# Ball screw linear axis, 200 mm stroke, sold without a motor

**Who needs it**

Machine builders, labs and small automation shops order a ready axis from our catalogue, add their own motor and bolt it in, alone or in a gantry, in any position.

**Performance**
- Stroke 200 mm; 0.5 m/s at a motor speed of 3,000 rpm.
- Thrust 650 N from a motor rated at 2 N m.
- Payload 43 kg lying level, speeding up at 15 m/s².
- Returns to a position within 0.02 mm each way.
- Loads at the guide, one at a time, for 5,000 km: 3,050 N up, down or sideways; 36 N m in roll; 97 N m in pitch or yaw.
- 3,050 N at the table, in the same directions, as a static load.
- 250 N across the input shaft.
- IP40, -10 to 60 °C.
- Greasing without dismantling.

**Limits**
- 460 x 95 x 85 mm over everything, shaft included.
- 5 kg.

**Must fit**
- Motor kits: centring recess 48 H7, 2.5 mm deep; four M5 at 35 x 46 mm about the shaft; shaft 8 h7, 12.5 mm long, its tip 19.5 mm out from the face.
- Table: eight M5 in two rows 32 mm apart, 22 and 37 mm either side of the middle; two 9 H7 seats 40 mm apart.
- Carriage flanks: two M5 30 mm apart with two 5 H7 pin holes 60 mm apart; opposite, two M4 78 mm apart for a sensor flag.
- Frame: size 5 slot nuts in both sides, 20 mm up, and underneath, 40 mm apart; size 8 slot sensors.
- Far end: two M5 for a foot, 40 mm apart and 15 mm up.

**Making and cost**
- 1,500 a year. Other strokes should share as many parts and tools as possible.
- A middle-priced product: buyers compare catalogues, but also ask for life.
- We machine aluminium and turn small steel parts. We cannot harden or grind, and we assemble by hand with small presses.

## Design

## What the ratings ask of screw and guide

0.5 m/s at 50 turns a second needs a 10 mm lead. At 650 N the screw takes 650 x 0.010 / 2π = 1.03 N m, or 1.15 at 90% efficiency. With an estimated 0.75 N m of idling drag, that is 1.90 of the motor's 2 N m.

The largest guide force is 3,050 N, 1,525 N on each of two blocks. Thrust also twists the guide, because the screw lies 31.8 mm below the ball rows' middle and 23.75 mm beside it: 21 N m in pitch and 15 in yaw.

## Rail beside the slot, screw below

The screw runs in a 38 mm chamber inside the profile. A driver carries its motion up through an 8 mm slot to the slide. One wide rail sits beside the slot, so slot and rail share an 80 mm profile.

| Choice | Taken | Alternative | Why it loses |
|---|---|---|---|
| Lead | 10 mm | 5 or 20 mm | 5 needs 6,000 rpm; 20 needs 2.07 N m before losses |
| Guide | one 24 mm rail, two 40 mm blocks | two such rails astride the slot | blocks and band mouth take 92 of 95 mm, leaving 1.5 a side for the slide's 2.3 mm skirt |
| Rail fixing | staked foot | screws through the rail | a hole pattern and screws for every stroke, and holes that collect dirt |
| Slot cover | clipped band | bellows | at 460 mm long they have 40 mm a side to fold into, but use up all the spare length, and each stroke needs its own |
| Nut | floating | fixed in its housing | up to 0.24 mm of misalignment would bend the screw |

## Holding a rail that has no holes

The rail's foot is 21.2 mm wide and the milled seat 21.16, a press fit. A bead on each side is rolled over the foot's 0.6 mm shoulder. Under 3,050 N upward, the 31 mm steel bodies of the two blocks spread the pull over 3,050 / (4 x 31 x 0.6) = 41 MPa on the beads. Roll loads one bead harder, so the staking is to be tested. The price is a rail that cannot be changed.

In the slide, the blocks sit between a milled shoulder and a land, which take side load either way. Eight M3 screws clamp them to it.

## Letting the driver through a closed slot

The polyurethane band has two legs whose round feet reach 0.4 mm under the slot's lips. The driver's nose dips under the seated band and lifts it by 7.7 mm; a deflector at each end of the slide presses it home. The wave's radius is 48.8 mm and the band's soles lie about 1.7 mm from its section's centroid, so they strain by 1.7 / 48.8 = 3.5%. The band is a wearing part of untried life, which a running test must establish before release. Its bevelled ends let a new one be pushed through the slide.

## A nut held along the screw

The 28 x 44 mm nut has 0.25 mm of room all round. A shoulder and a threaded ring hold its ends, and a pin takes its torque. The ring is run up and turned back 4 degrees, which on a 1 mm pitch leaves 0.011 mm of play. The driver is of steel to keep that play: over the nut's 44 mm, the growth of the two differs by no more than 0.002 from -10 to 60 °C. An aluminium housing would outgrow the nut by 0.021 at 60 °C, and at -10 shrink by 0.016 more than it, which would hinder its float.

The driver's pad is screwed to the slide from below with three M4 screws of grade 10.9. Friction should carry about 920 N at worst; two dowels locate it. The one away from the grease port has a long hole, as at 60 °C the aluminium slide outgrows the driver by 0.026 over the 55 mm between them, all the play that round holes would leave. The other dowel alone takes the rest in a crash. That dowel and the pad's grip are still to be tested, warm and cold.

## Screw ends

A double-row angular contact bearing, 10 x 30 x 14 mm, takes thrust both ways in the drive cover. A 608 bearing floats in the end cover, so the screw can grow. Between bearings the screw is free over 352.5 mm. Even simply supported, with its 12.4 mm root, it whirls at (π / 2L²)(d / 4)√(E/ρ) = 200 turns a second, or 12,000 rpm.

The 250 N across the shaft acts 17.75 mm from the end of the locknut's thread: 4.4 N m on a 9.1 mm root, about 60 MPa.

## Running past the stroke

43 kg at 0.5 m/s carries 5.4 J. Polyurethane sleeves in the chamber meet the driver 0.5 mm past each end of the stroke. A rubber button on each cover is the last stop, for slow contact only. The driver's bridge should see about 120 MPa in such a crash, to be tested.

## Pieces and processes

Extrusions and band are cut to length, so other strokes share their dies. The hardened, ground and rolled parts are bought: rail and blocks made to order, the ball screw with its preloaded nut, bearings, locknut, nipples and fasteners.

| Piece | Material | Process | What it asks of the shape |
|---|---|---|---|
| Profile | aluminium 6063-T6 | extruded with its chamber closed; slot and seats milled | corners of 0.4 mm or more |
| Slide | aluminium 6063-T6 | extruded with its grease gallery, milled | stock on the table and the blocks' seat |
| Driver | steel 11SMnPb30 | milled and bored outside, from bar | 1 mm corners at the neck, room for a cutter under the bridge |
| Covers | aluminium 6061-T6 | milled from flat bar | bearing seat in one set-up with its centring |
| Nut ring, bearing ring, sleeve | steel 11SMnPb30 | turned | round outside |
| Band, stroke buffers | TPU | extruded, cut | constant section |
| Deflectors, one of each hand | acetal | injection moulded | 1° draft |
| Band clamps | spring steel | laser-cut | flat |
| Cover buffers | NBR | moulded | parting under the head |

All aluminium is anodised. The axis has no cables; motor, brake and sensors are the user's. The screw can be driven backward, so an upright axis needs a motor with a brake.

## Assembly and grease

1. Press in the rail and roll the beads.
2. Fit nut, ring and floating bearing to driver and screw.
3. Join slide, blocks and driver on a loading rail, then run them into the profile.
4. Thread the band and push in the stroke buffers.
5. Clamp the fixed bearing in its cover while the ring's hexagon is free, press the cover onto the screw, then fit sleeve and locknut.
6. Fit the end cover and clamp the band.

Either end nipple feeds both blocks through one gallery. A third, in the flank, feeds the nut.

## Check against the brief

Each block is rated for 100 km at 7.9 kN up or down, 6.6 kN sideways and 73 N m in roll; life goes with the cube of rating over load.

| Target | Verdict |
|---|---|
| 200 mm stroke | met, with 0.5 mm more at each end before the buffers |
| 0.5 m/s at 3,000 rpm | met: 50 turns a second x 10 mm, at a quarter of the whirling speed |
| 650 N from 2 N m | not shown: the 1.90 N m rests on estimated idling, which may reach 0.85 at most. To be measured; if it is more, the nut's preload or the wipers' drag must come down |
| 43 kg at 15 m/s² | missed by 1%: with about 0.9 kg of slide, 650 / 43.9 = 14.8. Spinning up the screw takes about 0.1 N m more, so the motor has nothing spare. To ask the buyer before release: will that do, or may the motor give more than 2 N m while speeding up? |
| 0.02 mm each way | about 0.018 at 20 °C and 0.018 + 0.002 = 0.02 at 60 °C, to be tested. That leaves nothing for error in setting the nut ring, where one degree is 0.003, so a way to gauge it must be found. The steel driver, about 0.2 kg heavier than an aluminium one, is the price: with aluminium it would be about 0.018 + 0.021 = 0.039 at 60 °C |
| 3,050 N up or down, 5,000 km | guide met, 13,900 km; staking to be tested |
| 3,050 N sideways, 5,000 km | guide met, 8,100 km; staking to be tested |
| 3,050 N static at the table | to be tested. Sideways, 17.7 mm above the ball rows, it adds 54 N m of roll; as a steady load that alone would cut the guide's life to about 2,000 km |
| 36 N m roll | guide met, 6,700 km; staking to be tested |
| 97 N m pitch or yaw | guide met: 1,311 N a block, over 12,000 km; staking to be tested |
| 250 N on the shaft | not shown: the thread's notch can treble the 60 MPa, which reverses with every turn; to be checked against the fatigue limit of the screw's steel |
| IP40 | to be tested |
| -10 to 60 °C | to be tested; in its steel driver the nut keeps at least 0.011 - 0.002 = 0.009 of end play at -10, and so its float |
| Greasing | met, through three nipples on the outside of the slide |
| 460 x 95 x 85 mm | met, 415.5 x 82 x 76.5 |
| 5 kg | met, 4.5 |
| Mating faces | met in size and place, but the slide's tolerances must still be given its 9 H7 and 5 H7 seats; the table's M5 threads are blind, 7.2 mm deep, above the blocks |
| Any position | met; upright, the motor needs a brake |
| Parts shared with other strokes | met: only profile, rail, screw and band change, in length |
| Middle price | not costed; to be done before release for 1,500 a year, with the steel driver milled outside |
| Life, as buyers ask | guide as above; screw and fixed bearing at 650 N to be worked out from their makers' ratings |

design.py (build123d, millimetres) builds the pieces and their assembly, and ends with product, the parts list, where each made piece names the folder of its shop programs. Its other words: bodies: what moves as one, the first standing still; joins: how the copies of a body hold; joints: a tree, each at 0 in the pose drawn; flexible: thin and springy; stops: copies that meet at the end of a range; couples: gears, screws, belts and cables; order: each copy with the way it comes from, and how far; show: about six seconds of the product at work; stands: false if it is held, hung or bolted down; mounted: what a wall, door or bench holds; set: formed after fitting; bends: pressed aside as the other moves; in_place: wound, tied or threaded where it sits; carries: the load of its use; yearly: how many are made in a year; spec: the ratings, loads, sizes and flows of such a product; tools: tool points with their payload; unit: two parts of one bought reducer or screw; tolerances: datums, sizes and fits that matter, by piece. Part 1 of 2:

FILE: design.py
"""Ball screw linear axis, size 80: 200 mm stroke, 10 mm lead, sold without a motor.

x runs along the travel from the motor face, y across from the middle of the profile, z up from its underside.
Profile, covers, slide, driver, rail and band share that y and z; round pieces stand on their own z axis.
"""

from collections import namedtuple
from math import asin, cos, degrees, hypot, radians, sin, sqrt, tan

from build123d import *


X, Y, Z = Vector(1, 0, 0), Vector(0, 1, 0), Vector(0, 0, 1)

# ---------------------------------------------------------------- holes
PITCH = {1.6: 0.35, 3: 0.5, 4: 0.7, 5: 0.8, 6: 1.0}  # ISO metric coarse threads
DRILL_POINT, JIG_POINT, FLAT = 140, 118, 180  # the angle at a hole's floor
Bore = namedtuple("Bore", "steps lead_in point", defaults=(0, DRILL_POINT))  # steps: (diameter, depth) from the mouth inward


def tapped(d, depth, lead_in=0.3):
    """A blind thread with its core hole."""
    return Bore(((d, depth), (d - PITCH[d], depth + 2 * PITCH[d])), lead_in)


# ---------------------------------------------------------------- the axis
STROKE, LEAD = 200, 10
LENGTH = 196 + STROKE
STROKE_START = 101  # the slide's middle at the drive end
OVERRUN = 0.5  # from each end of the stroke to its buffer
POSITION = 177.5  # how far the slide stands from there
SLIDE_X = STROKE_START + POSITION
SCREW_Y, SCREW_Z = -5.75, 27
SCREW_AXIS = (SCREW_Y, SCREW_Z)
GUIDE_Y = 18
BAND_Y = -9.4

# ---------------------------------------------------------------- covers
COVER_W, COVER_BOTTOM, COVER_TOP = 82, 0.5, 62
DRIVE_COVER_T, END_COVER_T = 23, 17
SHOULDER_R, SHOULDER_DROP = 35, 4  # the rounded edge of covers and slide
SHOULDER_RUN = sqrt(SHOULDER_DROP * (2 * SHOULDER_R - SHOULDER_DROP))
EDGE_R = 0.5
LEAD_IN = 0.5
REGISTER_D, REGISTER_DEPTH = 39, 6  # centres each cover in the profile
SPIGOT_D, SPIGOT_BAND, SPIGOT_L = REGISTER_D - 0.04, 0.015, 5
COVER_SCREWS = [(32.5, 36), (31, 8.5), (-30, 29), (-33, 7.5)]
COVER_SCREW_L, DRIVE_HEAD_DEPTH, END_HEAD_DEPTH = 25, 7.5, 6
DOWEL_AT, DOWEL_D, DOWEL_L, DOWEL_OUT = (36, 30), 4, 12, 4  # clocks each cover
DOWEL_SOCKET = Bore(((4.2, DOWEL_OUT + 1),), 0.3)
BUFFER_AT, BUFFER_D, BUFFER_H = (-29.7, 57.3), 6, 1.5
BUFFER_SOCKET = Bore(((4.2, 6),), 0.3)
BUFFER_STEM_D, BUFFER_STEM_L = 4.6, 5
BAND_POCKET_Y, BAND_POCKET_TOP, BAND_POCKET_R = (-16.3, -0.9), 54.4, 1.3  # wider than the band and round at the corners
BAND_POCKET_BOTTOM, BAND_POCKET_DEPTH, ANVIL_W = 50.2, 9.5, 8.4  # the band is clamped on an anvil between its legs
CLAMP_SCREW_X, CLAMP_SCREW_Y, CLAMP_SCREW_L = 3.6, -3.4, 6
CLAMP_THREAD = Bore(((3, COVER_TOP - BAND_POCKET_TOP + 0.5),), 0.3, FLAT)
CLAMP_L, CLAMP_W, CLAMP_T, CLAMP_R, CLAMP_BITE = 12.5, 6, 1.5, 0.8, 0.2
# Motor face: 48 H7 centring recess and 4 x M5 for the axial or parallel motor kit.
RECESS_D, RECESS_DEPTH = 48, 2.5
MOTOR_PITCH_Y, MOTOR_PITCH_Z = 35, 46
MOTOR_HOLES = [(SCREW_Y + a * MOTOR_PITCH_Y / 2, SCREW_Z + b * MOTOR_PITCH_Z / 2) for a, b in ((1, 1), (-1, 1), (-1, -1), (1, -1))]
MOTOR_THREAD = tapped(5, 12)
# End face: 2 x M5 for a foot.
FOOT_HOLES = [(-20, 15), (20, 15)]
FOOT_THREAD = tapped(5, 10)

# ---------------------------------------------------------------- screw and its bearings
SCREW_D, BALL_D, BALL_CIRCLE_D, TRACK_R = 15, 3, 15.6, 1.6
SHAFT_D, SHAFT_L, SHAFT_TIP = 8, 12.5, -19.5  # 8 h7 for a clamping coupling
FIXED_BORE, FIXED_D, FIXED_W, FIXED_X = 10, 30, 14, 8.5  # bearing 3200
FIXED_INNER_D, FIXED_SHOULDER_D = 16, 25
FLOAT_BORE, FLOAT_D, FLOAT_W, FLOAT_X = 8, 22, 7, LENGTH - 21  # bearing 608
FLOAT_INNER_D, FLOAT_SEAT_DEPTH = 12.5, 12.5
CLIP_GROOVE_D, CLIP_D, CLIP_T, SCREW_TAIL = 6, 12, 0.7, 2.5  # DIN 6799
TAIL_HEX, TAIL_HEX_L, TAIL_ROOM_D = 6, 5, 11  # a socket holds the screw here while its locknut is tightened
FINE_PITCH = 1  # of both threaded rings
BEARING_RING_D, BEARING_RING_THREAD_L, BEARING_RING_NOSE_D = 32, 4, 29.5  # thread and nose
BEARING_RING_L = FIXED_X - RECESS_DEPTH
BEARING_RING_DISH_D, BEARING_RING_DISH = 24, 0.6
BEARING_RING_HEX = 14  # for an ISO 2936 hexagon key, behind the locknut
LOCKNUT_D, LOCKNUT_T, LOCKNUT_PITCH = 18, 6, 0.75
SLEEVE_D, SLEEVE_BORE, SLEEVE_L = 13, 10.1, BEARING_RING_L
BEARING_THREAD_END = RECESS_DEPTH + BEARING_RING_THREAD_L + 1.5 * FINE_PITCH
FIXED_SEAT = Bore(
    (
        (RECESS_D, RECESS_DEPTH),
        (BEARING_RING_D, BEARING_THREAD_END),
        (BEARING_RING_D - FINE_PITCH, BEARING_THREAD_END + FINE_PITCH),
        (FIXED_D, FIXED_X + FIXED_W),
        (FIXED_SHOULDER_D, DRIVE_COVER_T + SPIGOT_L),
    ),
    LEAD_IN,
    FLAT,
)
FLOAT_SEAT = Bore(((FLOAT_D, FLOAT_SEAT_DEPTH), (TAIL_ROOM_D, FLOAT_SEAT_DEPTH + TAIL_HEX_L)), LEAD_IN, FLAT)

# ---------------------------------------------------------------- profile
PROFILE_L, PROFILE_W, PROFILE_H = LENGTH - DRIVE_COVER_T - END_COVER_T, 80, 52.5
PROFILE_X = DRIVE_COVER_T
END_COVER_X = PROFILE_X + PROFILE_L
DIE_R = 0.4  # least corner of an extrusion
SLOPE_FOOT, SLOPE_ANGLE, BEAD_H = 35, 24, 0.4  # the shoulder that holds the sensor grooves
SENSOR_GROOVES = (5.8, 14.1)  # up the slope
SENSOR_GROOVE = [(2.65, -1), (2.65, 1.1), (3.25, 1.9), (3.25, 4.6)]  # half a groove for size 8 slot sensors
NUT_GROOVE = [(2.6, -1), (2.6, 1.8), (5.75, 1.8), (5.75, 3.8), (3.5, 6)]  # half a groove for size 5 slot nuts
SIDE_GROOVE_Z = 20
BASE_GROOVE_PITCH = 40
CABLE_GROOVE = [(40, 44), (39.3, 45.3), (38.2, 45.3), (38.2, 43), (33.5, 43), (33.5, 50), (31.5, PROFILE_H)]
CHAMBER_D, CHAMBER_WALL = 38, 2.5
SLOT_W = 8
MAIN_CELL, MAIN_CELL_WALL = [(6, 10), (29.5, 10), (29.5, 42), (6, 42)], 6
SIDE_CELLS = [
    [(-26.3, 50), (-18.5, 50), (-18.5, 35), (-32, 35)],
    [(-31.8, 23.5), (-31.8, 8), (-14, 8), (-14, 23.5)],
]
CELL_R = 1
PORT_D, PORT_BOSS_D, PORT_SLIT = 4.2, 10, 2  # screw channels
PORT_OPENINGS = (180, 135, -5, 50)  # the way each channel's slit points
PORT_THREAD = Bore(((5, 17.5),), 0.3, FLAT)
DOWEL_SEAT = Bore(((DOWEL_D - 0.02, DOWEL_L - DOWEL_OUT + 0.5), (DOWEL_D - 0.2, DOWEL_L - DOWEL_OUT + 1.5)), 0.3)
REGISTER = Bore(((REGISTER_D, REGISTER_DEPTH),), LEAD_IN, 90)  # its floor leads the stroke buffer into the chamber

# ---------------------------------------------------------------- guide: wide profile rail, size 24, two blocks
RAIL_L, RAIL_W, RAIL_LEDGE, RAIL_TOP = PROFILE_L - 1, 24, 59.4, 60.3
RAIL_LEAD_IN, RAIL_LEAD_IN_L = 0.4, 1.5  # ground all round both ends, tracks included
RAIL_FOOT_W, RAIL_NECK_W, RAIL_SEAT_Z, RAIL_FOOT_H = 21.2, 20, 48.5, 2.8
RAIL_FOOT = [(RAIL_FOOT_W / 2, RAIL_SEAT_Z), (RAIL_FOOT_W / 2, RAIL_SEAT_Z + RAIL_FOOT_H), (RAIL_NECK_W / 2, PROFILE_H)]
RAIL_HEAD = [(RAIL_NECK_W / 2, 55), (RAIL_W / 2, 58.3), (RAIL_W / 2, RAIL_LEDGE), (10.3, RAIL_LEDGE), (8.2, RAIL_TOP)]
SEAT_W = RAIL_FOOT_W - 0.04  # milled, for a press fit
STAKE_W, STAKE_H = 1.9, 0.25  # what the rolled beads leave standing against the rail's neck
BLOCK_L, BLOCK_W, BLOCK_BOTTOM, BLOCK_TOP, BLOCK_CAP_L = 44, 40, 54.8, 67, 6.5
BLOCK_PITCH, BLOCK_HOLES_X, BLOCK_HOLES_Y, BLOCK_THREAD_L = 74, 15, 28, 3.5
BLOCK_GAP, WIPER_GAP = 0.35, 0.04  # round the rail
CAP_SIDE_GAP, CAP_TOP_GAP = 0.2, 0.1  # the end caps stand back from the block's ground faces
# Four rows at 50 degrees, ten loaded balls each: by ISO 14728 a block bears 7.9 kN up or down, 6.6 kN sideways and 73 N m of roll for 100 km.
GUIDE_BALL_D, GUIDE_TRACK_R, CHAIN_W, CHAIN_BALLS = 3, 1.545, 6, 26
CIRCUITS = [((9.7, 60.9), 150), ((12.35, 56.75), 35)]  # each loaded row, and the way to its return row
CAP_SCREW_D, CAP_SCREW_L, CAP_HEAD_DEPTH = 1.6, 6, 3
BLOCK_PORT_Y, BLOCK_PORT = 16.7, (1.5, 6.5)  # top grease ports of the end caps: from the middle; diameter and depth
CAP_HOLE_Y, CAP_HOLE_Z, CAP_THREAD_L = 13.3, 63.2, 3.5
CAP_SCREWS = [(s * CAP_HOLE_Y, CAP_HOLE_Z) for s in (-1, 1)]
BLOCK_END = BLOCK_L / 2 - BLOCK_CAP_L
BLOCK_HOLES = [(a * BLOCK_HOLES_X / 2, b * BLOCK_HOLES_Y / 2) for a in (-1, 1) for b in (-1, 1)]

# ---------------------------------------------------------------- cover band
BAND_W, BAND_CROWN, BAND_CROWN_W = 11.8, 0.5, 5
BAND_TOP, BAND_UNDER, BAND_BOTTOM = PROFILE_H + BAND_CROWN, 51.8, 50.4  # crown, underside between the legs, soles
BAND_LEG, BAND_FOOT_R, BAND_CATCH = 0.9, 0.55, 0.4  # each leg ends in a round foot that reaches under a lip; the crown is their spring
BAND_MOUTH, LIP_UNDER, LIP_CHAMFER = 12, 51.6, 0.3  # milled; under the lips the seat widens at 45 degrees
BAND_SEAT = [
    (BAND_MOUTH / 2 + LIP_UNDER - BAND_BOTTOM, BAND_BOTTOM), (BAND_MOUTH / 2, LIP_UNDER),
    (BAND_MOUTH / 2, PROFILE_H - LIP_CHAMFER), (BAND_MOUTH / 2 + LIP_CHAMFER, PROFILE_H),
]
BAND_L = PROFILE_L + 2 * (BAND_POCKET_DEPTH - 0.5)  # 2 of it go into the wave
BAND_X = PROFILE_X - (BAND_L - PROFILE_L) / 2
BAND_BEVEL = 45  # of both ends, so that it threads through the slide either way
LIFT, LIFT_FLAT, LIFT_END = 7.7, 14, 52  # its wave over the driver, from the slide's middle
LIFT_R = ((LIFT_END - LIFT_FLAT) ** 2 + LIFT**2) / (4 * LIFT)
LIFT_SLOPE = asin((LIFT_END - LIFT_FLAT) / 2 / LIFT_R)  # where it is steepest

# ---------------------------------------------------------------- slide
SLIDE_L, SLIDE_W, SLIDE_BOTTOM, SLIDE_TOP = 120, 72.6, 54.5, 76.5
SLIDE_BACK = 40.5
SLIDE_FRONT = SLIDE_BACK - SLIDE_W
TABLE_EDGE_Y, TABLE_STEP = -5.5, 0.5
SKIRT_BOTTOM, SKIRT_Y = 55.5, 38.2
# The blocks sit between two milled faces, the shoulder and a land on the skirt, which take the side load either way.
BLOCK_PLAY, BLOCK_BAND, LAND_BAND = 0.025, 0.008, 0.015  # with half the bands of block and land: 0.05 of play at most
LAND_Z, LAND_ANGLE = 63, 20
BLOCK_DATUM_Y = GUIDE_Y - BLOCK_W / 2
LAND_Y = GUIDE_Y + BLOCK_W / 2 + BLOCK_PLAY
RELIEF_W, RELIEF_H = 16, 1
TUNNEL_TOP, TUNNEL_TOP_Y, TUNNEL_FOOT_Y = 61, -12.2, -16.3
TUNNEL_WIDE_L, TUNNEL_WIDE_Y, POCKET_R = 98, -16.1, 3.5  # room for the lifted band
DRIVER_L, PORT_GAP, PAD_SHIFT = 66, 0.05, 0.5  # the driver goes in PAD_SHIFT off its place, so that its O-ring clears the wall
PAD_POCKET_X, PAD_POCKET_Y, POCKET_LEAD_IN = (-DRIVER_L / 2 - PORT_GAP, DRIVER_L / 2 + PAD_SHIFT + 0.2), -30.3, 0.3
TABLE_T = SLIDE_TOP - BLOCK_TOP
BLOCK_SCREWS = [(a * BLOCK_PITCH / 2 + b * BLOCK_HOLES_X / 2, GUIDE_Y + c * BLOCK_HOLES_Y / 2) for c in (-1, 1) for a in (-1, 1) for b in (-1, 1)]
BLOCK_SCREW_L, BLOCK_HEAD_DEPTH = 6, 6.5
BLOCK_SCREW_HOLE = Bore(((6, BLOCK_HEAD_DEPTH), (3.4, TABLE_T)), 0, FLAT)
# Table: 8 x M5, and 2 x M6 with 9 H7 seats for centring sleeves.
TABLE_HOLES = [(x, GUIDE_Y + y) for y in (-16, 16) for x in (-37, -22, 22, 37)]
TABLE_THREAD = Bore(((5, 7.2), (4.2, 8.5)), 0.3, FLAT)  # blind, over the blocks and their grease seals
SLEEVE_HOLES = [(x, GUIDE_Y) for x in (-20, 20)]
SLEEVE_SEAT = Bore(((9, 2.1), (6, TABLE_T)), 0.2, FLAT)
# Rail-side flank: 2 x M5, and 2 x 5 H7 for centring pins.
BACK_HOLES, BACK_THREAD = [(x, 72) for x in (-15, 15)], tapped(5, 8)
PIN_HOLES, PIN_SEAT = [(x, 72) for x in (-30, 30)], Bore(((5, 3), (4.8, 3.6)), 0.3)
# Band-side flank: 2 x M4 for the sensor flag.
FLAG_HOLES, FLAG_THREAD = [(x, 60.5) for x in (-39, 39)], tapped(4, 6.5)
# Guide grease: a nipple at each end of one gallery. Over each block's inner cap, a plugged riser and a short slanted hole lead it to the cap's top port.
GALLERY_AT, GALLERY_D = (-19.4, 65.5), 5
NIPPLE_DEPTH, NIPPLE_HEAD_D, NIPPLE_SHANK_D, NIPPLE_SHANK_L = 3.5, 8, 6, 5.5
NIPPLE_GRIP, NIPPLE_RIDGES = 0.07, 3  # by which the ridges on a drive-in nipple's shank are over its reamed hole
NIPPLE_SEAT = Bore(((10, NIPPLE_DEPTH), (NIPPLE_SHANK_D, NIPPLE_DEPTH + NIPPLE_SHANK_L + 1), (NIPPLE_SHANK_D - 0.2, NIPPLE_DEPTH + NIPPLE_SHANK_L + 2)), 0.3, FLAT)
BLOCK_FEED_X, BLOCK_FEED_Y, BLOCK_FEED_ANGLE = (BLOCK_PITCH - BLOCK_L + BLOCK_CAP_L) / 2, GUIDE_Y - BLOCK_PORT_Y, 45
BLOCK_FEED, BLOCK_FEED_WAY = Bore(((2, 8.4),), 0, FLAT), (-Z).rotate(Axis.X, BLOCK_FEED_ANGLE)
BLOCK_FEEDS = [(s * BLOCK_FEED_X, BLOCK_FEED_Y, BLOCK_TOP) for s in (-1, 1)]
RISERS = [(s * BLOCK_FEED_X, -11, TUNNEL_TOP) for s in (-1, 1)]
CUP_D, CUP_H, CUP_WALL, CUP_GRIP, CUP_SUNK = 14, 3, 0.8, 0.06, 0.2
RISER = Bore(((CUP_D, CUP_H + CUP_SUNK), (CUP_D - 0.5, 12.5)), 0.2, FLAT)
# Nut grease: from the flank nipple along a plugged drilling into the driver.
FLANK_NIPPLE_AT, FLANK_NIPPLE_DEPTH, FLANK_HEAD_D, FLANK_SHANK_D, FLANK_SHANK_L = (-49.3, 58.5), 1.5, 5.5, 4, 4
GREASE_D, PLUG_GRIP = 2, 0.07  # passages, and by how much a ball is over its reamed seat
FLANK_NIPPLE_SEAT = Bore(((6, FLANK_NIPPLE_DEPTH), (FLANK_SHANK_D, 6), (FLANK_SHANK_D - 0.2, 7), (GREASE_D, 13)))
NUT_FEED_AT, END_PLUG_D = (-19.3, 57), 3
NUT_FEED_D = END_PLUG_D - 0.2
NUT_FEED = Bore(((END_PLUG_D - PLUG_GRIP, 4), (NUT_FEED_D, SLIDE_L / 2 + PAD_POCKET_X[0] + 0.3)), 0.3, FLAT)
O_RING_D, O_RING_CORD, O_RING_ROOM = 5, 1, 0.8  # each sits snug in its seat, and is squeezed square to its face

# ---------------------------------------------------------------- band deflector
DEFLECTOR_TIP, DEFLECTOR_TIP_T = 26, 0.4  # its inner end, from the slide's middle
DEFLECTOR_WALL, DEFLECTOR_GAP, DEFLECTOR_DRAFT, DEFLECTOR_R = 1.6, 0.25, 1, 0.5
# Two runners press the band's legs home. They stand RUNNER_GAP over the seated band, whose feet are under the lips from 0.6 up, and leave its crown free to bow.
RUNNER_IN, RUNNER_OUT, RUNNER_GAP, CROWN_GAP = 4.9, 5.7, 0.1, 0.3  # from the band's middle
DEFLECTOR_RIM, DEFLECTOR_LEAD_IN = PROFILE_H + 0.6, 0.4
DEFLECTOR_SCREW_AT, DEFLECTOR_PEG_AT = (55, -8), (36, -8)
DEFLECTOR_SCREW_L, DEFLECTOR_THREAD = 6, tapped(3, 6)
PEG_D, PEG_H, PEG_HOLE = 2.4, 1.8, Bore(((2.5, 2.5),), 0.2)

# ---------------------------------------------------------------- driver and ball nut
NUT_D, NUT_L, NUT_BORE = 28, 44, 16.2
WIPER_D, WIPER_L = 22, 3
RETURN_D, RETURN_FLOOR, RETURN_L = 8, 9.7, 3.6
RETURNS = [(-LEAD, 60), (0, 180), (LEAD, 300)]  # the turn of the track and the angle at which each of three circuits returns
NUT_BALLS, NUT_BALL_STEP = 12, 24.5  # loaded balls of a circuit, and degrees between them
DRIVER_D, DRIVER_BORE = 35, 22
# The nut floats: it has NUT_FLOAT of room all round, against 0.24 by which slide and bearings can differ, and only its end faces and a key pin hold it.
NUT_FLOAT, NUT_END_PLAY = 0.25, 0.01
NECK_W, NECK_ROOT_R = 6.4, 1
# The neck ends in a crown that runs between the band's legs, and in a nose at each end that dips under the seated band.
CROWN_TOP, NOSE_X, NOSE_BOTTOM = BAND_UNDER + LIFT, 44.5, 50
BRIDGE_BOTTOM, BRIDGE_DROP = PROFILE_H + 0.5, BAND_UNDER - BAND_BOTTOM + 0.2  # the bridge passes under one leg, so far below the crown
PAD_INNER_Y, PAD_STEP_Y, PAD_OUTER_Y, PAD_FLANGE_T, PAD_CORNER_R = TUNNEL_WIDE_Y, -22.6, -30, 3.6, 4
PAD_SCREWS, PAD_SCREW_L = [(x, -26.4) for x in (-19.5, 0, 19.5)], 12
PAD_SCREW_HOLE = Bore(((4.5, PAD_FLANGE_T),), 0, FLAT)
PAD_THREAD = tapped(4, 9.5)
PAD_DOWELS, PAD_DOWEL_HOLE = [(x, -26.2) for x in (-27.5, 27.5)], Bore(((DOWEL_D + 0.03, PAD_FLANGE_T),), 0.3, FLAT)
PAD_LONG_HOLE = (5, PAD_DOWEL_HOLE.steps[0][0])  # the second dowel's, long in x: the aluminium slide outgrows the steel driver
NUT_RING_D, NUT_RING_L, NUT_RING_NOSE_D, NUT_RING_NOSE_L, NUT_RING_BORE = 30, 9, 27.5, 3, 17.5
NUT_RING_PINS, NUT_RING_PIN_CIRCLE, NUT_RING_PIN = 4, 23, Bore(((3, 4),), 0, JIG_POINT)
NUT_SHOULDER = (DRIVER_L + NUT_L) / 2  # from the driver's open end
NUT_THREAD_END = (DRIVER_L - NUT_L) / 2 - NUT_RING_NOSE_L + 1.5 * FINE_PITCH
NUT_SEAT = Bore(((NUT_RING_D, NUT_THREAD_END), (NUT_RING_D - FINE_PITCH, NUT_THREAD_END + FINE_PITCH), (NUT_D + 2 * NUT_FLOAT, NUT_SHOULDER)), LEAD_IN, FLAT)
NUT_PORT_X, NUT_PORT_ANGLE = -15, degrees(asin((SCREW_Y - BAND_Y) / (NUT_D / 2)))  # the nut's grease port lies under the neck
NUT_PORT_WAY = Z.rotate(Axis.X, NUT_PORT_ANGLE)
KEY_D, KEY_L, KEY_PLAY = 3, 5, 0.02
KEY_AT, KEY_SEAT = (NUT_PORT_X, SCREW_Y + DRIVER_D / 2, SCREW_Z), Bore(((KEY_D - 0.02, (DRIVER_D - NUT_D) / 2),), 0.3, FLAT)
# Nut grease: along the pad, across the bridge and down the neck; balls plug the last two holes.
NECK_PLUG_D, NECK_PLUG_SUNK, CROSS_FEED_Z = 2.5, 0.15, 55.4
PAD_PORT = (-DRIVER_L / 2, *NUT_FEED_AT)
PAD_FEED = Bore(((O_RING_D, O_RING_ROOM - PORT_GAP), (NUT_FEED_D, DRIVER_L / 2 + NUT_PORT_X + 1.5)))
PLUG_SEAT, FEED_D = (NECK_PLUG_D - PLUG_GRIP, 3), NECK_PLUG_D - 0.2
CROSS_FEED_AT, CROSS_FEED = (NUT_PORT_X, BAND_Y + NECK_W / 2, CROSS_FEED_Z), Bore((PLUG_SEAT, (FEED_D, BAND_Y + NECK_W / 2 - NUT_FEED_AT[0] + 0.5)), 0.2)
NECK_FEED_AT, NECK_FEED = (NUT_PORT_X, BAND_Y, CROWN_TOP), Bore((PLUG_SEAT, (FEED_D, CROWN_TOP - SCREW_Z - NUT_D / 2 + 1)), 0.2)
# The stroke buffers lie against each cover's spigot and meet the driver just past its stroke.
STOP_D, STOP_FLATS, STOP_BORE = CHAMBER_D + 1.2, 36, 24
STOP_L = STROKE_START - OVERRUN - DRIVER_L / 2 - PROFILE_X - SPIGOT_L


# ================================================================ features that many pieces share
def facing(point, outward):
    """A place whose z axis points outward."""
    return Location(Plane(origin=point, z_dir=outward))


def point_length(d, angle=DRILL_POINT):
    return 0 if angle == FLAT else d / 2 / tan(radians(angle / 2))


def spun(outline):
    """A solid of revolution about z, from (radius, z) corners."""
    with BuildPart() as solid:
        with BuildSketch(Plane.XZ):
            with BuildLine():
                Polyline(outline, close=True)
            make_face()
        revolve(axis=Axis.Z)
    return solid.part


def cutter(bore):
    """The room that a hole takes, with its mouth at the origin and its depth along -z."""
    mouth, last_d = bore.steps[0][0] / 2, bore.steps[-1][0]
    outline, z = [(0, 0)], -bore.lead_in
    if bore.lead_in:
        outline.append((mouth + bore.lead_in, 0))
    for d, depth in bore.steps:
        outline += [(d / 2, z), (d / 2, -depth)]
        z = -depth
    return spun([*outline, (0, z - point_length(last_d, bore.point))])


def holes(bore, points, outward):
    """Cuts a hole at each point of the part being built."""
    tool = cutter(bore)
    with Locations([facing(p, outward) for p in points]):
        add(tool, mode=Mode.SUBTRACT)


def symmetric(half, middle=0):
    """A whole outline from the corners of its right half."""
    return [(middle + a, b) for a, b in half] + [(middle - a, b) for a, b in reversed(half)]


def outline_face(corners):
    with BuildSketch() as sketch:
        with BuildLine():
            Polyline(corners, close=True)
        make_face()
    return sketch.sketch


def corners_at(sketch, points):
    return [v for v in sketch.vertices() if any(hypot(v.X - a, v.Y - b) < 0.01 for a, b in points)]


def sharp_corners(sketch):
    """The corners of a sketch at which its outline has a kink."""
    found = []
    for vertex in sketch.vertices():
        ways = [e.tangent_at(0 if (e @ 0 - Vector(vertex)).length < 1e-4 else 1) for e in sketch.edges() if any(v.is_same(vertex) for v in e.vertices())]
        if len(ways) == 2 and abs(ways[0].dot(ways[1])) < 0.98:
            found.append(vertex)
    return found


# ================================================================ profile
def profile_section(band_seat=BAND_SEAT):
    """The section with its slot open, without the rail's groove."""
    side, slope = PROFILE_W / 2, radians(SLOPE_ANGLE)
    bead = (-side + (PROFILE_H + BEAD_H - SLOPE_FOOT) * tan(slope), PROFILE_H + BEAD_H)
    with BuildSketch() as cells:
        for corners, wall in [(MAIN_CELL, MAIN_CELL_WALL)] + [(cell, CHAMBER_WALL) for cell in SIDE_CELLS]:
            add(outline_face(corners) - Pos(SCREW_AXIS) * Circle(CHAMBER_D / 2 + wall, mode=Mode.PRIVATE))
        with Locations(COVER_SCREWS):
            Circle(PORT_BOSS_D / 2, mode=Mode.SUBTRACT)
        fillet(sharp_corners(cells), CELL_R)
    with BuildSketch() as section:
        add(outline_face([(-side, 0), (side, 0), *CABLE_GROOVE, (bead[0] + 2, PROFILE_H), (bead[0] + 1, bead[1]), bead, (-side, SLOPE_FOOT)]))
        with Locations([Location((y, 0)) for y in (-BASE_GROOVE_PITCH / 2, BASE_GROOVE_PITCH / 2)] + [Location((s * side, SIDE_GROOVE_Z), s * 90) for s in (-1, 1)]):
            add(outline_face(symmetric(NUT_GROOVE)), mode=Mode.SUBTRACT)
        with Locations([Location((-side + s * sin(slope), SLOPE_FOOT + s * cos(slope)), -90 - SLOPE_ANGLE) for s in SENSOR_GROOVES]):
            add(outline_face(symmetric(SENSOR_GROOVE)), mode=Mode.SUBTRACT)
        fillet(sharp_corners(section), DIE_R)
        # Screw chamber, and its slot with the band's seat.
        with Locations(SCREW_AXIS):
            Circle(CHAMBER_D / 2, mode=Mode.SUBTRACT)
        slot = [(SLOT_W / 2, SCREW_Z), (SLOT_W / 2, band_seat[0][1]), *band_seat]
        add(outline_face(symmetric(slot, BAND_Y)), mode=Mode.SUBTRACT)
        add(cells.sketch, mode=Mode.SUBTRACT)
        # Screw channels, each open to a cell or to the chamber.
        with Locations([Location(port, angle) for port, angle in zip(COVER_SCREWS, PORT_OPENINGS)]):
            Circle(PORT_D / 2, mode=Mode.SUBTRACT)
            Rectangle(PORT_BOSS_D / 2 + 1, PORT_SLIT, align=(Align.MIN, Align.CENTER), mode=Mode.SUBTRACT)
    return section.sketch


def profile_body(section):
    """A length of the section with both ends machined."""
    with BuildPart() as profile:
        extrude(Plane.YZ * section, amount=PROFILE_L, dir=X)
        for x, outward in ((0, -X), (PROFILE_L, X)):
            holes(REGISTER, [(x, *SCREW_AXIS)], outward)
            holes(PORT_THREAD, [(x, *p) for p in COVER_SCREWS], outward)
            holes(DOWEL_SEAT, [(x, *DOWEL_AT)], outward)
    return profile.part


def make_profile():
    """The rail is pressed into its seat, and a bead on each side is rolled over its foot."""
    with BuildSketch() as section:
        add(profile_section())
        add(outline_face(symmetric([(RAIL_NECK_W / 2 + STAKE_W, PROFILE_H), (RAIL_NECK_W / 2, PROFILE_H + STAKE_H)], GUIDE_Y)))
        seat = [(SEAT_W / 2, z) for _, z in RAIL_FOOT[:2]] + [(RAIL_NECK_W / 2, z) for z in (PROFILE_H, PROFILE_H + STAKE_H)]
        add(outline_face(symmetric(seat, GUIDE_Y)), mode=Mode.SUBTRACT)
    return profile_body(section.sketch)


# ================================================================ covers
def cover_section():
    side = COVER_W / 2
    with BuildSketch() as section:
        with BuildLine():
            Polyline((-side, COVER_TOP - SHOULDER_DROP), (-side, COVER_BOTTOM), (side, COVER_BOTTOM), (side, COVER_TOP), (-side + SHOULDER_RUN, COVER_TOP))
            TangentArc((-side + SHOULDER_RUN, COVER_TOP), (-side, COVER_TOP - SHOULDER_DROP), tangent=(-1, 0))
        make_face()
        fillet(sharp_corners(section), EDGE_R)
    return section.sketch


def band_pocket():
    """Room for the band's end and its clamp, with a channel for each leg."""
    (y0, y1), (left, right) = BAND_POCKET_Y, (BAND_Y + s * ANVIL_W / 2 for s in (-1, 1))
    anvil = [(left, BAND_UNDER), (right, BAND_UNDER)]
    outer = [(right, BAND_POCKET_BOTTOM), (y1, BAND_POCKET_BOTTOM), (y1, BAND_POCKET_TOP), (y0, BAND_POCKET_TOP), (y0, BAND_POCKET_BOTTOM), (left, BAND_POCKET_BOTTOM)]
    with BuildSketch() as pocket:
        add(outline_face(anvil + outer))
        fillet(corners_at(pocket, outer), BAND_POCKET_R)
    return pocket.sketch


def cover_screw_hole(thickness, head_depth):
    return Bore(((9.5, head_depth), (5.5, thickness)), 0, FLAT)


def cover_body(thickness, head_depth, outward):
    """What both covers have. x = 0 is the face that lies on the profile."""
    way = outward.X
    with BuildPart() as cover:
        extrude(Plane.YZ * cover_section(), amount=thickness, dir=outward)
        with BuildSketch(Plane.YZ):
            with Locations(SCREW_AXIS):
                Circle(SPIGOT_D / 2)
        extrude(amount=-way * SPIGOT_L)
        chamfer(cover.faces().sort_by(Axis((0, 0, 0), outward))[0].edges(), LEAD_IN)
        extrude(Plane.YZ * band_pocket(), amount=BAND_POCKET_DEPTH, dir=outward, mode=Mode.SUBTRACT)
        holes(cover_screw_hole(thickness, head_depth), [(way * thickness, *p) for p in COVER_SCREWS], outward)
        holes(DOWEL_SOCKET, [(0, *DOWEL_AT)], -outward)
        holes(BUFFER_SOCKET, [(0, *BUFFER_AT)], -outward)
        holes(CLAMP_THREAD, [(way * CLAMP_SCREW_X, CLAMP_SCREW_Y, COVER_TOP)], Z)
    return cover.part


def make_drive_cover():
    with BuildPart() as cover:
        add(cover_body(DRIVE_COVER_T, DRIVE_HEAD_DEPTH, -X))
        holes(FIXED_SEAT, [(-DRIVE_COVER_T, *SCREW_AXIS)], -X)
        holes(MOTOR_THREAD, [(-DRIVE_COVER_T, *p) for p in MOTOR_HOLES], -X)
    return cover.part


def make_end_cover():
    with BuildPart() as cover:
        add(cover_body(END_COVER_T, END_HEAD_DEPTH, X))
        holes(FLOAT_SEAT, [(-SPIGOT_L, *SCREW_AXIS)], -X)
        holes(FOOT_THREAD, [(END_COVER_T, *p) for p in FOOT_HOLES], X)
    return cover.part


# ================================================================ slide
def slide_section(stock=0):
    """stock: what the extrusion leaves for milling on the table and in the blocks' seat."""
    deck, roof, datum = SLIDE_TOP - TABLE_STEP, BLOCK_TOP - stock, BLOCK_DATUM_Y + stock
    flank_top, arc_start = (SLIDE_FRONT, deck - SHOULDER_DROP), (SLIDE_FRONT + SHOULDER_RUN, deck)
    land = [(LAND_Y - stock, roof), (LAND_Y - stock, LAND_Z + (SKIRT_Y - LAND_Y + stock) / tan(radians(LAND_ANGLE))), (SKIRT_Y, LAND_Z)]
    relief = symmetric([(RELIEF_W / 2, roof), (RELIEF_W / 2, BLOCK_TOP + RELIEF_H)], GUIDE_Y)
    outer_corners = [flank_top, (SLIDE_FRONT, SLIDE_BOTTOM), (SKIRT_Y, SKIRT_BOTTOM), (SLIDE_BACK, SKIRT_BOTTOM)]
    with BuildSketch() as section:
        with BuildLine():
            Polyline(
                flank_top, (SLIDE_FRONT, SLIDE_BOTTOM), (TUNNEL_FOOT_Y, SLIDE_BOTTOM), (TUNNEL_TOP_Y, TUNNEL_TOP), (datum, TUNNEL_TOP), (datum, roof),
                *reversed(relief), *land, (SKIRT_Y, SKIRT_BOTTOM), (SLIDE_BACK, SKIRT_BOTTOM), (SLIDE_BACK, SLIDE_TOP + stock),
                (TABLE_EDGE_Y, SLIDE_TOP + stock), (TABLE_EDGE_Y, deck), arc_start,
            )
            TangentArc(arc_start, flank_top, tangent=(-1, 0))
        make_face()
        fillet(corners_at(section, outer_corners), EDGE_R)
        with Locations(GALLERY_AT):
            Circle(GALLERY_D / 2, mode=Mode.SUBTRACT)
    return section.sketch


def slide_pocket():
    """Seen from above: the driver's pocket and the widened band tunnel, open toward the blocks."""
    (x0, x1), half = PAD_POCKET_X, TUNNEL_WIDE_L / 2
    corners = [(x0, PAD_POCKET_Y), (x1, PAD_POCKET_Y), (x1, TUNNEL_WIDE_Y), (half, TUNNEL_WIDE_Y), (half, BLOCK_DATUM_Y), (-half, BLOCK_DATUM_Y), (-half, TUNNEL_WIDE_Y), (x0, TUNNEL_WIDE_Y)]
    with BuildSketch() as pocket:
        add(outline_face(corners))
        fillet(corners_at(pocket, corners[:2] + corners[3:7]), POCKET_R)
    return pocket.sketch


def pocket_mouth(wider=0):
    """The pad's pocket as a rounded rectangle that reaches into the tunnel."""
    x0, x1 = PAD_POCKET_X
    with BuildSketch() as mouth:
        with Locations(((x0 + x1) / 2, (PAD_POCKET_Y + BAND_Y) / 2)):
            RectangleRounded(x1 - x0 + 2 * wider, BAND_Y - PAD_POCKET_Y + 2 * wider, POCKET_R + wider)
    return mouth.sketch


def both_ends(point):
    return [(s * point[0], point[1]) for s in (-1, 1)]


def started_early(bore, points, outward, by=1.5):
    """A hole that enters a slanted or round face begins outside it."""
    return bore._replace(steps=tuple((d, depth + by) for d, depth in bore.steps)), [Vector(p) + outward * by for p in points], outward


def make_slide():
    """x = 0 is its middle."""
    with BuildPart() as slide:
        extrude(Plane.YZ * slide_section(), amount=SLIDE_L / 2, dir=X, both=True)
        extrude(Plane.XY.offset(SLIDE_BOTTOM) * slide_pocket(), amount=TUNNEL_TOP - SLIDE_BOTTOM, dir=Z, mode=Mode.SUBTRACT)
        extrude(Plane.XY.offset(SLIDE_BOTTOM) * pocket_mouth(POCKET_LEAD_IN), amount=POCKET_LEAD_IN, taper=45, mode=Mode.SUBTRACT)
        for bore, points in ((BLOCK_SCREW_HOLE, BLOCK_SCREWS), (TABLE_THREAD, TABLE_HOLES), (SLEEVE_SEAT, SLEEVE_HOLES)):
            holes(bore, [(x, y, SLIDE_TOP) for x, y in points], Z)
        for bore, points in ((PAD_THREAD, PAD_SCREWS), (DOWEL_SEAT, PAD_DOWELS), (DEFLECTOR_THREAD, both_ends(DEFLECTOR_SCREW_AT)), (PEG_HOLE, both_ends(DEFLECTOR_PEG_AT))):
            holes(bore, [(x, y, TUNNEL_TOP) for x, y in points], -Z)
        for bore, points in ((BACK_THREAD, BACK_HOLES), (PIN_SEAT, PIN_HOLES)):
            holes(bore, [(x, SLIDE_BACK, z) for x, z in points], Y)
        for bore, points in ((FLAG_THREAD, FLAG_HOLES), (FLANK_NIPPLE_SEAT, [FLANK_NIPPLE_AT])):
            holes(bore, [(x, SLIDE_FRONT, z) for x, z in points], -Y)
        for outward in (-X, X):
            holes(NIPPLE_SEAT, [(outward.X * SLIDE_L / 2, *GALLERY_AT)], outward)
        holes(NUT_FEED, [(-SLIDE_L / 2, *NUT_FEED_AT)], -X)
        holes(RISER, RISERS, -Z)
        holes(*started_early(BLOCK_FEED, BLOCK_FEEDS, BLOCK_FEED_WAY))
    return slide.part


# ================================================================ driver
def driver_section(stock=0):
    """Nut housing, neck, the bridge under the band, and the pad that is screwed to the slide."""
    left, right, top, flange = BAND_Y - NECK_W / 2, BAND_Y + NECK_W / 2, TUNNEL_TOP + stock, TUNNEL_TOP - PAD_FLANGE_T
    head = [
        (right, SCREW_Z), (right, CROWN_TOP + stock), (PAD_INNER_Y, CROWN_TOP + stock), (PAD_INNER_Y, top), (PAD_OUTER_Y, top), (PAD_OUTER_Y, flange),
        (PAD_STEP_Y, flange), (PAD_STEP_Y, BRIDGE_BOTTOM), (left, BRIDGE_BOTTOM), (left, SCREW_Z),
    ]
    roots = [(y, SCREW_Z + sqrt((DRIVER_D / 2) ** 2 - (y - SCREW_Y) ** 2)) for y in (left, right)]
    with BuildSketch() as section:
        add(outline_face(head))
        with Locations(SCREW_AXIS):
            Circle(DRIVER_D / 2)
            Circle(DRIVER_BORE / 2, mode=Mode.SUBTRACT)
        with Locations((PAD_STEP_Y, SCREW_Z)):  # a flat lets the pad's screws pass
            Rectangle(DRIVER_D, DRIVER_D, align=(Align.MAX, Align.CENTER), mode=Mode.SUBTRACT)
        fillet(corners_at(section, [*roots, (left, BRIDGE_BOTTOM)]), NECK_ROOT_R)
    return section.sketch


def crown_line(offset=0, to=NOSE_X + 1):
    """In (x, z), offset from the crown over which the band slides: the ends of its flat, of its arc and of its straight ramp, toward +x."""
    r, s, c = LIFT_R + offset, sin(LIFT_SLOPE), cos(LIFT_SLOPE)
    x, z, run = LIFT_FLAT + r * s, CROWN_TOP - LIFT_R + r * c, to - LIFT_FLAT - LIFT_R * s
    return [(LIFT_FLAT, CROWN_TOP + offset), (x, z), (x + run, z - run * s / c)]


def over_crown(drop):
    """In (x, z): what lies above a line that runs so far under the crown."""
    flat, arc, ramp = crown_line(-drop)
    with BuildSketch() as room:
        with BuildLine():
            Line((0, flat[1]), flat)
            TangentArc(flat, arc, tangent=(1, 0))
            Polyline(arc, ramp, (ramp[0], TUNNEL_TOP), (0, TUNNEL_TOP), (0, flat[1]))
        make_face()
        mirror(about=Plane.YZ)
    return room.sketch


def make_driver():
    """x = 0 is its middle; the nut goes in from +x."""
    left = BAND_Y - NECK_W / 2
    with BuildPart() as driver:
        extrude(Plane.YZ * driver_section(), amount=DRIVER_L / 2, dir=X, both=True)
        fillet(driver.edges().filter_by(Axis.Z).group_by(Axis.Y)[0], PAD_CORNER_R)
        with BuildSketch(Plane.YZ):
            with Locations((left, NOSE_BOTTOM)):
                Rectangle(NECK_W, CROWN_TOP - NOSE_BOTTOM, align=Align.MIN)
        extrude(amount=NOSE_X, both=True)
        extrude(Plane.XZ.offset(-left) * over_crown(0), amount=NECK_W, dir=Y, mode=Mode.SUBTRACT)
        extrude(Plane.XZ.offset(-left) * over_crown(BRIDGE_DROP), amount=left - PAD_INNER_Y, dir=-Y, mode=Mode.SUBTRACT)
        holes(NUT_SEAT, [(DRIVER_L / 2, *SCREW_AXIS)], X)
        for bore, points in ((PAD_SCREW_HOLE, PAD_SCREWS), (PAD_DOWEL_HOLE, PAD_DOWELS[:1])):
            holes(bore, [(x, y, TUNNEL_TOP) for x, y in points], Z)
        with BuildSketch(Plane.XY.offset(TUNNEL_TOP)):
            with Locations(PAD_DOWELS[1]):
                SlotOverall(*PAD_LONG_HOLE)
        extrude(amount=-PAD_FLANGE_T, mode=Mode.SUBTRACT)
        holes(PAD_FEED, [PAD_PORT], -X)
        holes(CROSS_FEED, [CROSS_FEED_AT], Y)
        holes(NECK_FEED, [NECK_FEED_AT], Z)
        holes(KEY_SEAT, [KEY_AT], Y)
    return driver.part


# ================================================================ turned pieces: z = 0 is the face that bears
RING_EDGE = 0.7  # chamfer at both ends of a fine thread


def nut_ring_outline():
    """Its outside in (radius, z), from the nose to the face with the pin holes."""
    r, nose = NUT_RING_D / 2, NUT_RING_NOSE_D / 2
    return [(nose - 0.3, 0), (nose, 0.3), (nose, NUT_RING_NOSE_L), (r - RING_EDGE, NUT_RING_NOSE_L), (r, NUT_RING_NOSE_L + RING_EDGE), (r, NUT_RING_L - RING_EDGE), (r - RING_EDGE, NUT_RING_L)]


def nut_ring_pins():
    return [(NUT_RING_PIN_CIRCLE / 2 * cos(a), NUT_RING_PIN_CIRCLE / 2 * sin(a), NUT_RING_L) for a in (radians(360 * k / NUT_RING_PINS) for k in range(NUT_RING_PINS))]


def make_nut_ring():
    """Shuts the ball nut in: a pin spanner runs it up to the nut and 4 degrees back, and thread lock sets it there."""
    with BuildPart() as ring:
        add(spun([(NUT_RING_BORE / 2, 0), *nut_ring_outline(), (NUT_RING_BORE / 2, NUT_RING_L)]))
        holes(NUT_RING_PIN, nut_ring_pins(), Z)
    return ring.part


def bearing_ring_outline():
    """Its outside in (radius, z), from the nose to the face that shows."""
    r, nose, nose_l = BEARING_RING_D / 2, BEARING_RING_NOSE_D / 2, BEARING_RING_L - BEARING_RING_THREAD_L
    return [(nose - 0.3, 0), (nose, 0.3), (nose, nose_l), (r - RING_EDGE, nose_l), (r, nose_l + RING_EDGE), (r, BEARING_RING_L - RING_EDGE), (r - RING_EDGE, BEARING_RING_L)]


def make_bearing_ring():
    """Clamps the fixed bearing's outer ring, and is set with thread lock; both faces are dished, clear of what turns."""
    dish, depth = BEARING_RING_DISH_D / 2, BEARING_RING_DISH
    with BuildPart() as ring:
        add(spun([(0, depth), (dish, depth), (dish + depth, 0), *bearing_ring_outline(), (dish + depth, BEARING_RING_L), (dish, BEARING_RING_L - depth), (0, BEARING_RING_L - depth)]))
        with BuildSketch():
            RegularPolygon(BEARING_RING_HEX / 2, 6, major_radius=False)
        extrude(amount=BEARING_RING_L, mode=Mode.SUBTRACT)
    return ring.part


SLEEVE_EDGE = 0.3


def make_spacer_sleeve():
    with BuildPart() as sleeve:
        with BuildSketch():
            Circle(SLEEVE_D / 2)
            Circle(SLEEVE_BORE / 2, mode=Mode.SUBTRACT)
        extrude(amount=SLEEVE_L)
        chamfer(sleeve.edges().filter_by(GeomType.CIRCLE), SLEEVE_EDGE)
    return sleeve.part


# ================================================================ band, its deflectors and clamps, buffers
def band_section():
    """A crowned strip on two legs whose feet clip under the profile's lips."""
    inner, foot_z, foot_out = BAND_W / 2 - BAND_LEG, BAND_BOTTOM + BAND_FOOT_R, BAND_MOUTH / 2 + BAND_CATCH
    with BuildSketch() as section:
        add(outline_face(symmetric([(inner, BAND_UNDER), (inner, foot_z), (BAND_W / 2, foot_z), (BAND_W / 2, PROFILE_H), (BAND_CROWN_W / 2, BAND_TOP)], BAND_Y)))
        fillet(corners_at(section, symmetric([(inner, BAND_UNDER)], BAND_Y)), DIE_R)
        with Locations(symmetric([((inner + foot_out) / 2, foot_z)], BAND_Y)):
            SlotOverall(foot_out - inner, 2 * BAND_FOOT_R)
    return section.sketch

def make_cover_band():
    """Straight, as it is extruded and as it lies in its seat; x = 0 is its drive end."""
    rise = BAND_TOP + 1 - BAND_BOTTOM
    with BuildPart() as band:
        extrude(Plane.YZ * band_section(), amount=BAND_L, dir=X)
        side = symmetric([(BAND_L / 2, BAND_BOTTOM), (BAND_L / 2 - rise * tan(radians(BAND_BEVEL)), BAND_BOTTOM + rise)], BAND_L / 2)
        extrude(Plane.XZ.offset(-BAND_Y) * outline_face(side), amount=BAND_W, dir=Y, both=True, mode=Mode.INTERSECT)
    return band.part


def deflector_body(hollow=False):
    """Its drafted outside, or the hollow between its runners. The side toward -y follows the tunnel's slope."""
    lean, draft, wall = (TUNNEL_TOP_Y - TUNNEL_FOOT_Y) / (TUNNEL_TOP - SLIDE_BOTTOM), tan(radians(DEFLECTOR_DRAFT)), DEFLECTOR_WALL * hollow
    slope_top = TUNNEL_TOP_Y + (DEFLECTOR_GAP + wall) * hypot(1, lean)
    knee = TUNNEL_TOP - (slope_top - BAND_Y + RUNNER_IN) / lean
    with BuildPart() as body:
        for z in [PROFILE_H, *[knee] * hollow, TUNNEL_TOP - wall]:
            inset, front, back = (z - PROFILE_H) * draft, slope_top - (TUNNEL_TOP - z) * lean, BLOCK_DATUM_Y - DEFLECTOR_GAP
            if hollow:
                front, back = max(front, BAND_Y - RUNNER_IN) - (z < knee) * (knee - z) * draft, BAND_Y + RUNNER_IN
            with BuildSketch(Plane.XY.offset(z)):
                with Locations((DEFLECTOR_TIP + inset, front)):
                    Rectangle(SLIDE_L / 2 - DEFLECTOR_TIP - wall - 2 * inset, back - inset - front, align=Align.MIN)
        loft(ruled=True)
        if hollow:
            fillet(body.edges() - body.faces().sort_by(Axis.Z)[0].edges(), DEFLECTOR_R)
    return body.part


def under_deflector(past=1):
    """All that lies under it and so far round it: a ramp from the tunnel's roof down to the runners, and a lead-in at the outer end."""
    over_band = lambda y: PROFILE_H + BAND_CROWN * (BAND_W / 2 - y) / (BAND_W - BAND_CROWN_W) * 2 + RUNNER_GAP
    side, runner = BAND_W / 2 + 2 + past, [(y, over_band(y)) for y in (RUNNER_OUT, RUNNER_IN)]
    rim = [(side, DEFLECTOR_RIM), (RUNNER_OUT + DEFLECTOR_RIM - runner[0][1], DEFLECTOR_RIM), *runner, (BAND_CROWN_W / 2, BAND_TOP + CROWN_GAP)]
    end, rise = SLIDE_L / 2, TUNNEL_TOP - DEFLECTOR_TIP_T - BAND_TOP - CROWN_GAP
    stations = [(DEFLECTOR_TIP - past, rise), (DEFLECTOR_TIP, rise), (LIFT_END, 0), (end - DEFLECTOR_WALL + 0.3, 0), (end, DEFLECTOR_LEAD_IN), (end + past, DEFLECTOR_LEAD_IN)]
    with BuildPart() as room:
        for x, up in stations:
            with BuildSketch(Plane.YZ.offset(x)):
                add(outline_face(symmetric([(side, PROFILE_H - past), *((y, z + up) for y, z in rim)], BAND_Y)))
        loft(ruled=True)
    return room.part


DEFLECTOR_HOLE = Bore(((3.4, DEFLECTOR_WALL),), 0, FLAT)


def make_band_deflector():
    """For the far end of the slide's tunnel; x = 0 is the slide's middle."""
    with BuildPart() as deflector:
        add(deflector_body())
        add(deflector_body(hollow=True), mode=Mode.SUBTRACT)
        add(under_deflector(), mode=Mode.SUBTRACT)
        with Locations((*DEFLECTOR_PEG_AT, TUNNEL_TOP)):
            Cone(PEG_D / 2, PEG_D / 2 - PEG_H * tan(radians(DEFLECTOR_DRAFT)), PEG_H, align=(Align.CENTER, Align.CENTER, Align.MIN))
        holes(DEFLECTOR_HOLE, [(*DEFLECTOR_SCREW_AT, TUNNEL_TOP)], Z)
    return deflector.part


def make_mirrored_band_deflector():
    """For the drive end."""
    with BuildPart() as deflector:
        add(make_band_deflector())
        mirror(about=Plane.YZ, mode=Mode.REPLACE)
    return deflector.part


def make_band_clamp():
    """A lever: its far end bears on the pocket's roof, its middle on the band, and the set screw on its near end."""
    with BuildPart() as clamp:
        with BuildSketch():
            RectangleRounded(CLAMP_W, CLAMP_L, CLAMP_R)
        extrude(amount=CLAMP_T)
    return clamp.part


def make_cover_buffer():
    """z = 0 lies on the cover. The slide reaches it only if the stroke buffer or the driver has failed."""
    with BuildPart() as buffer:
        with BuildSketch():
            Circle(BUFFER_D / 2)
        extrude(amount=BUFFER_H)
        fillet(buffer.edges().sort_by(Axis.Z)[-1], 0.8)
        with BuildSketch():
            Circle(BUFFER_STEM_D / 2)
        extrude(amount=-BUFFER_STEM_L)
        chamfer(buffer.edges().sort_by(Axis.Z)[0], 0.6)
    return buffer.part


def stroke_buffer_section():
    """A sleeve whose six lands grip the chamber; the flats between them leave it room to swell."""
    with BuildSketch() as section:
        Circle(STOP_D / 2)
        RegularPolygon(STOP_FLATS / 2, 6, major_radius=False, rotation=30, mode=Mode.INTERSECT)
        Circle(STOP_BORE / 2, mode=Mode.SUBTRACT)
    return section.sketch


def make_stroke_buffer():
    with BuildPart() as buffer:
        extrude(stroke_buffer_section(), amount=STOP_L)
    return buffer.part


# ================================================================ bought: guide
def rail_section():
    return outline_face(symmetric(RAIL_FOOT + RAIL_HEAD))


def circuit_places():
    """The four ball circuits of a block: the loaded row lies on the x axis, the return row toward +y."""
    return [Pos(0, s * y, z) * Rot(90 + s * (angle - 90), 0, 0) for s in (-1, 1) for (y, z), angle in CIRCUITS]


def circuit_line():
    with BuildSketch() as loop:
        with Locations((0, CHAIN_W / 2)):
            SlotCenterToCenter(2 * BLOCK_END, CHAIN_W)
    return loop.wire()


def circuit_tube(radius):
    """A round section led along the circuit."""
    line = circuit_line()
    with BuildPart() as tube:
        with BuildSketch(Plane(origin=line @ 0, z_dir=line % 0)):
            Circle(radius)
        sweep(path=line)
    return tube.part


def make_ball_chain():
    """One circuit's balls in their flexible cage."""
    line = circuit_line()
    with BuildPart() as chain:
        add(circuit_tube(0.3))
        with Locations([line @ ((k + 0.5) / CHAIN_BALLS) for k in range(CHAIN_BALLS)]):
            Sphere(GUIDE_BALL_D / 2)
    return chain.part


def make_rail():
    """y = 0 is its middle."""
    mouth, straight = GUIDE_TRACK_R + RAIL_LEAD_IN, (RAIL_LEAD_IN_L, RAIL_L - RAIL_LEAD_IN_L)
    track = spun([(0, 0), (mouth, 0), *((GUIDE_TRACK_R, x) for x in straight), (mouth, RAIL_L), (0, RAIL_L)])
    with BuildPart() as rail:
        for x in (0, *straight, RAIL_L):
            with BuildSketch(Plane.YZ.offset(x)):
                add(rail_section())
                if x not in straight:
                    offset(amount=-RAIL_LEAD_IN, kind=Kind.INTERSECTION)
        loft(ruled=True)
        with Locations([facing((0, s * y, z), X) for s in (-1, 1) for (y, z), _ in CIRCUITS]):
            add(track, mode=Mode.SUBTRACT)
    return rail.part


def block_section(width, top, edge, gap):
    with BuildSketch() as section:
        with Locations((0, BLOCK_BOTTOM)):
            Rectangle(width, top - BLOCK_BOTTOM, align=(Align.CENTER, Align.MIN))
        chamfer(section.vertices().group_by(Axis.Y)[0], 1.5)
        chamfer(section.vertices().group_by(Axis.Y)[-1], edge)
        add(offset(rail_section(), gap, kind=Kind.INTERSECTION, mode=Mode.PRIVATE), mode=Mode.SUBTRACT)
    return section.sketch


def make_runner_block():
    with BuildPart() as block:
        extrude(Plane.YZ * block_section(BLOCK_W, BLOCK_TOP, 0.5, BLOCK_GAP), amount=BLOCK_END, dir=X, both=True)
        with Locations(circuit_places()):
            add(circuit_tube(GUIDE_TRACK_R), mode=Mode.SUBTRACT)
        for outward in (-X, X):
            holes(Bore(((CAP_SCREW_D, CAP_THREAD_L),)), [(outward.X * BLOCK_END, *p) for p in CAP_SCREWS], outward)
        holes(Bore(((3, BLOCK_THREAD_L),)), [(x, y, BLOCK_TOP) for x, y in BLOCK_HOLES], Z)
    return block.part


def make_block_end_cap():
    """Ball turnaround and wiper; of its grease ports, only the two on top are pierced. x = 0 lies on the block."""
    with BuildPart() as cap:
        extrude(Plane.YZ * block_section(BLOCK_W - 2 * CAP_SIDE_GAP, BLOCK_TOP - CAP_TOP_GAP, 0.2, WIPER_GAP), amount=BLOCK_CAP_L, dir=X)
        with Locations([Pos(-BLOCK_END, 0, 0) * place for place in circuit_places()]):
            add(circuit_tube(GUIDE_TRACK_R), mode=Mode.SUBTRACT)
        holes(Bore(((3.1, CAP_HEAD_DEPTH), (1.8, BLOCK_CAP_L)), 0, FLAT), [(BLOCK_CAP_L, *p) for p in CAP_SCREWS], X)
        holes(Bore(((1.8, 2),), 0, FLAT), [(BLOCK_CAP_L, 0, CAP_HOLE_Z)], X)
        holes(Bore(((O_RING_D, O_RING_ROOM), BLOCK_PORT)), [(BLOCK_CAP_L / 2, s * BLOCK_PORT_Y, BLOCK_TOP) for s in (-1, 1)], Z)
    return cap.part


# ================================================================ bought: ball screw, along z from the motor face
def ball_track(start):
    """One turn of the right-hand track, from z = start."""
    with BuildPart() as track:
        with BuildLine():
            Helix(LEAD, LEAD, BALL_CIRCLE_D / 2, center=(0, 0, start))
        with BuildSketch(Plane.XZ):
            with Locations((BALL_CIRCLE_D / 2, start)):
                Circle(TRACK_R)
        sweep(is_frenet=True)
    return track.part


THREAD_FROM, THREAD_TO = FIXED_X + FIXED_W, FLOAT_X


def make_ball_screw():
    shaft, journal, tail = (SHAFT_D - 0.01) / 2, (FIXED_BORE + 0.004) / 2, (FLOAT_BORE + 0.006) / 2
    step, groove, end = SHAFT_TIP + SHAFT_L, FLOAT_X + FLOAT_W, FLOAT_X + FLOAT_W + SCREW_TAIL
    with BuildPart() as screw:
        with BuildSketch(Plane.XY.offset(THREAD_FROM)):
            Circle(SCREW_D / 2)
        extrude(amount=THREAD_TO - THREAD_FROM)
        turn = ball_track(SLIDE_X % LEAD)
        with Locations([(0, 0, k * LEAD) for k in range(1, round(THREAD_TO / LEAD) + 1)]):
            add(turn, mode=Mode.SUBTRACT)
        add(spun([
            (0, SHAFT_TIP), (shaft - 0.7, SHAFT_TIP), (shaft, SHAFT_TIP + 0.7), (shaft, step), (FIXED_BORE / 2 - 0.6, step), (FIXED_BORE / 2, step + 0.6),
            (FIXED_BORE / 2, FIXED_X - 1), (journal, FIXED_X), (journal, THREAD_FROM), (0, THREAD_FROM),
        ]))
        add(spun([
            (0, THREAD_TO), (tail, THREAD_TO), (tail, groove), (CLIP_GROOVE_D / 2, groove), (CLIP_GROOVE_D / 2, groove + CLIP_T + 0.05),
            (tail - 0.02, groove + CLIP_T + 0.05), (tail - 0.02, end - 0.5), (tail - 0.5, end), (0, end),
        ]))
        with BuildSketch(Plane.XY.offset(end)):
            RegularPolygon(TAIL_HEX / 2, 6, major_radius=False)
        extrude(amount=TAIL_HEX_L)
    return screw.part
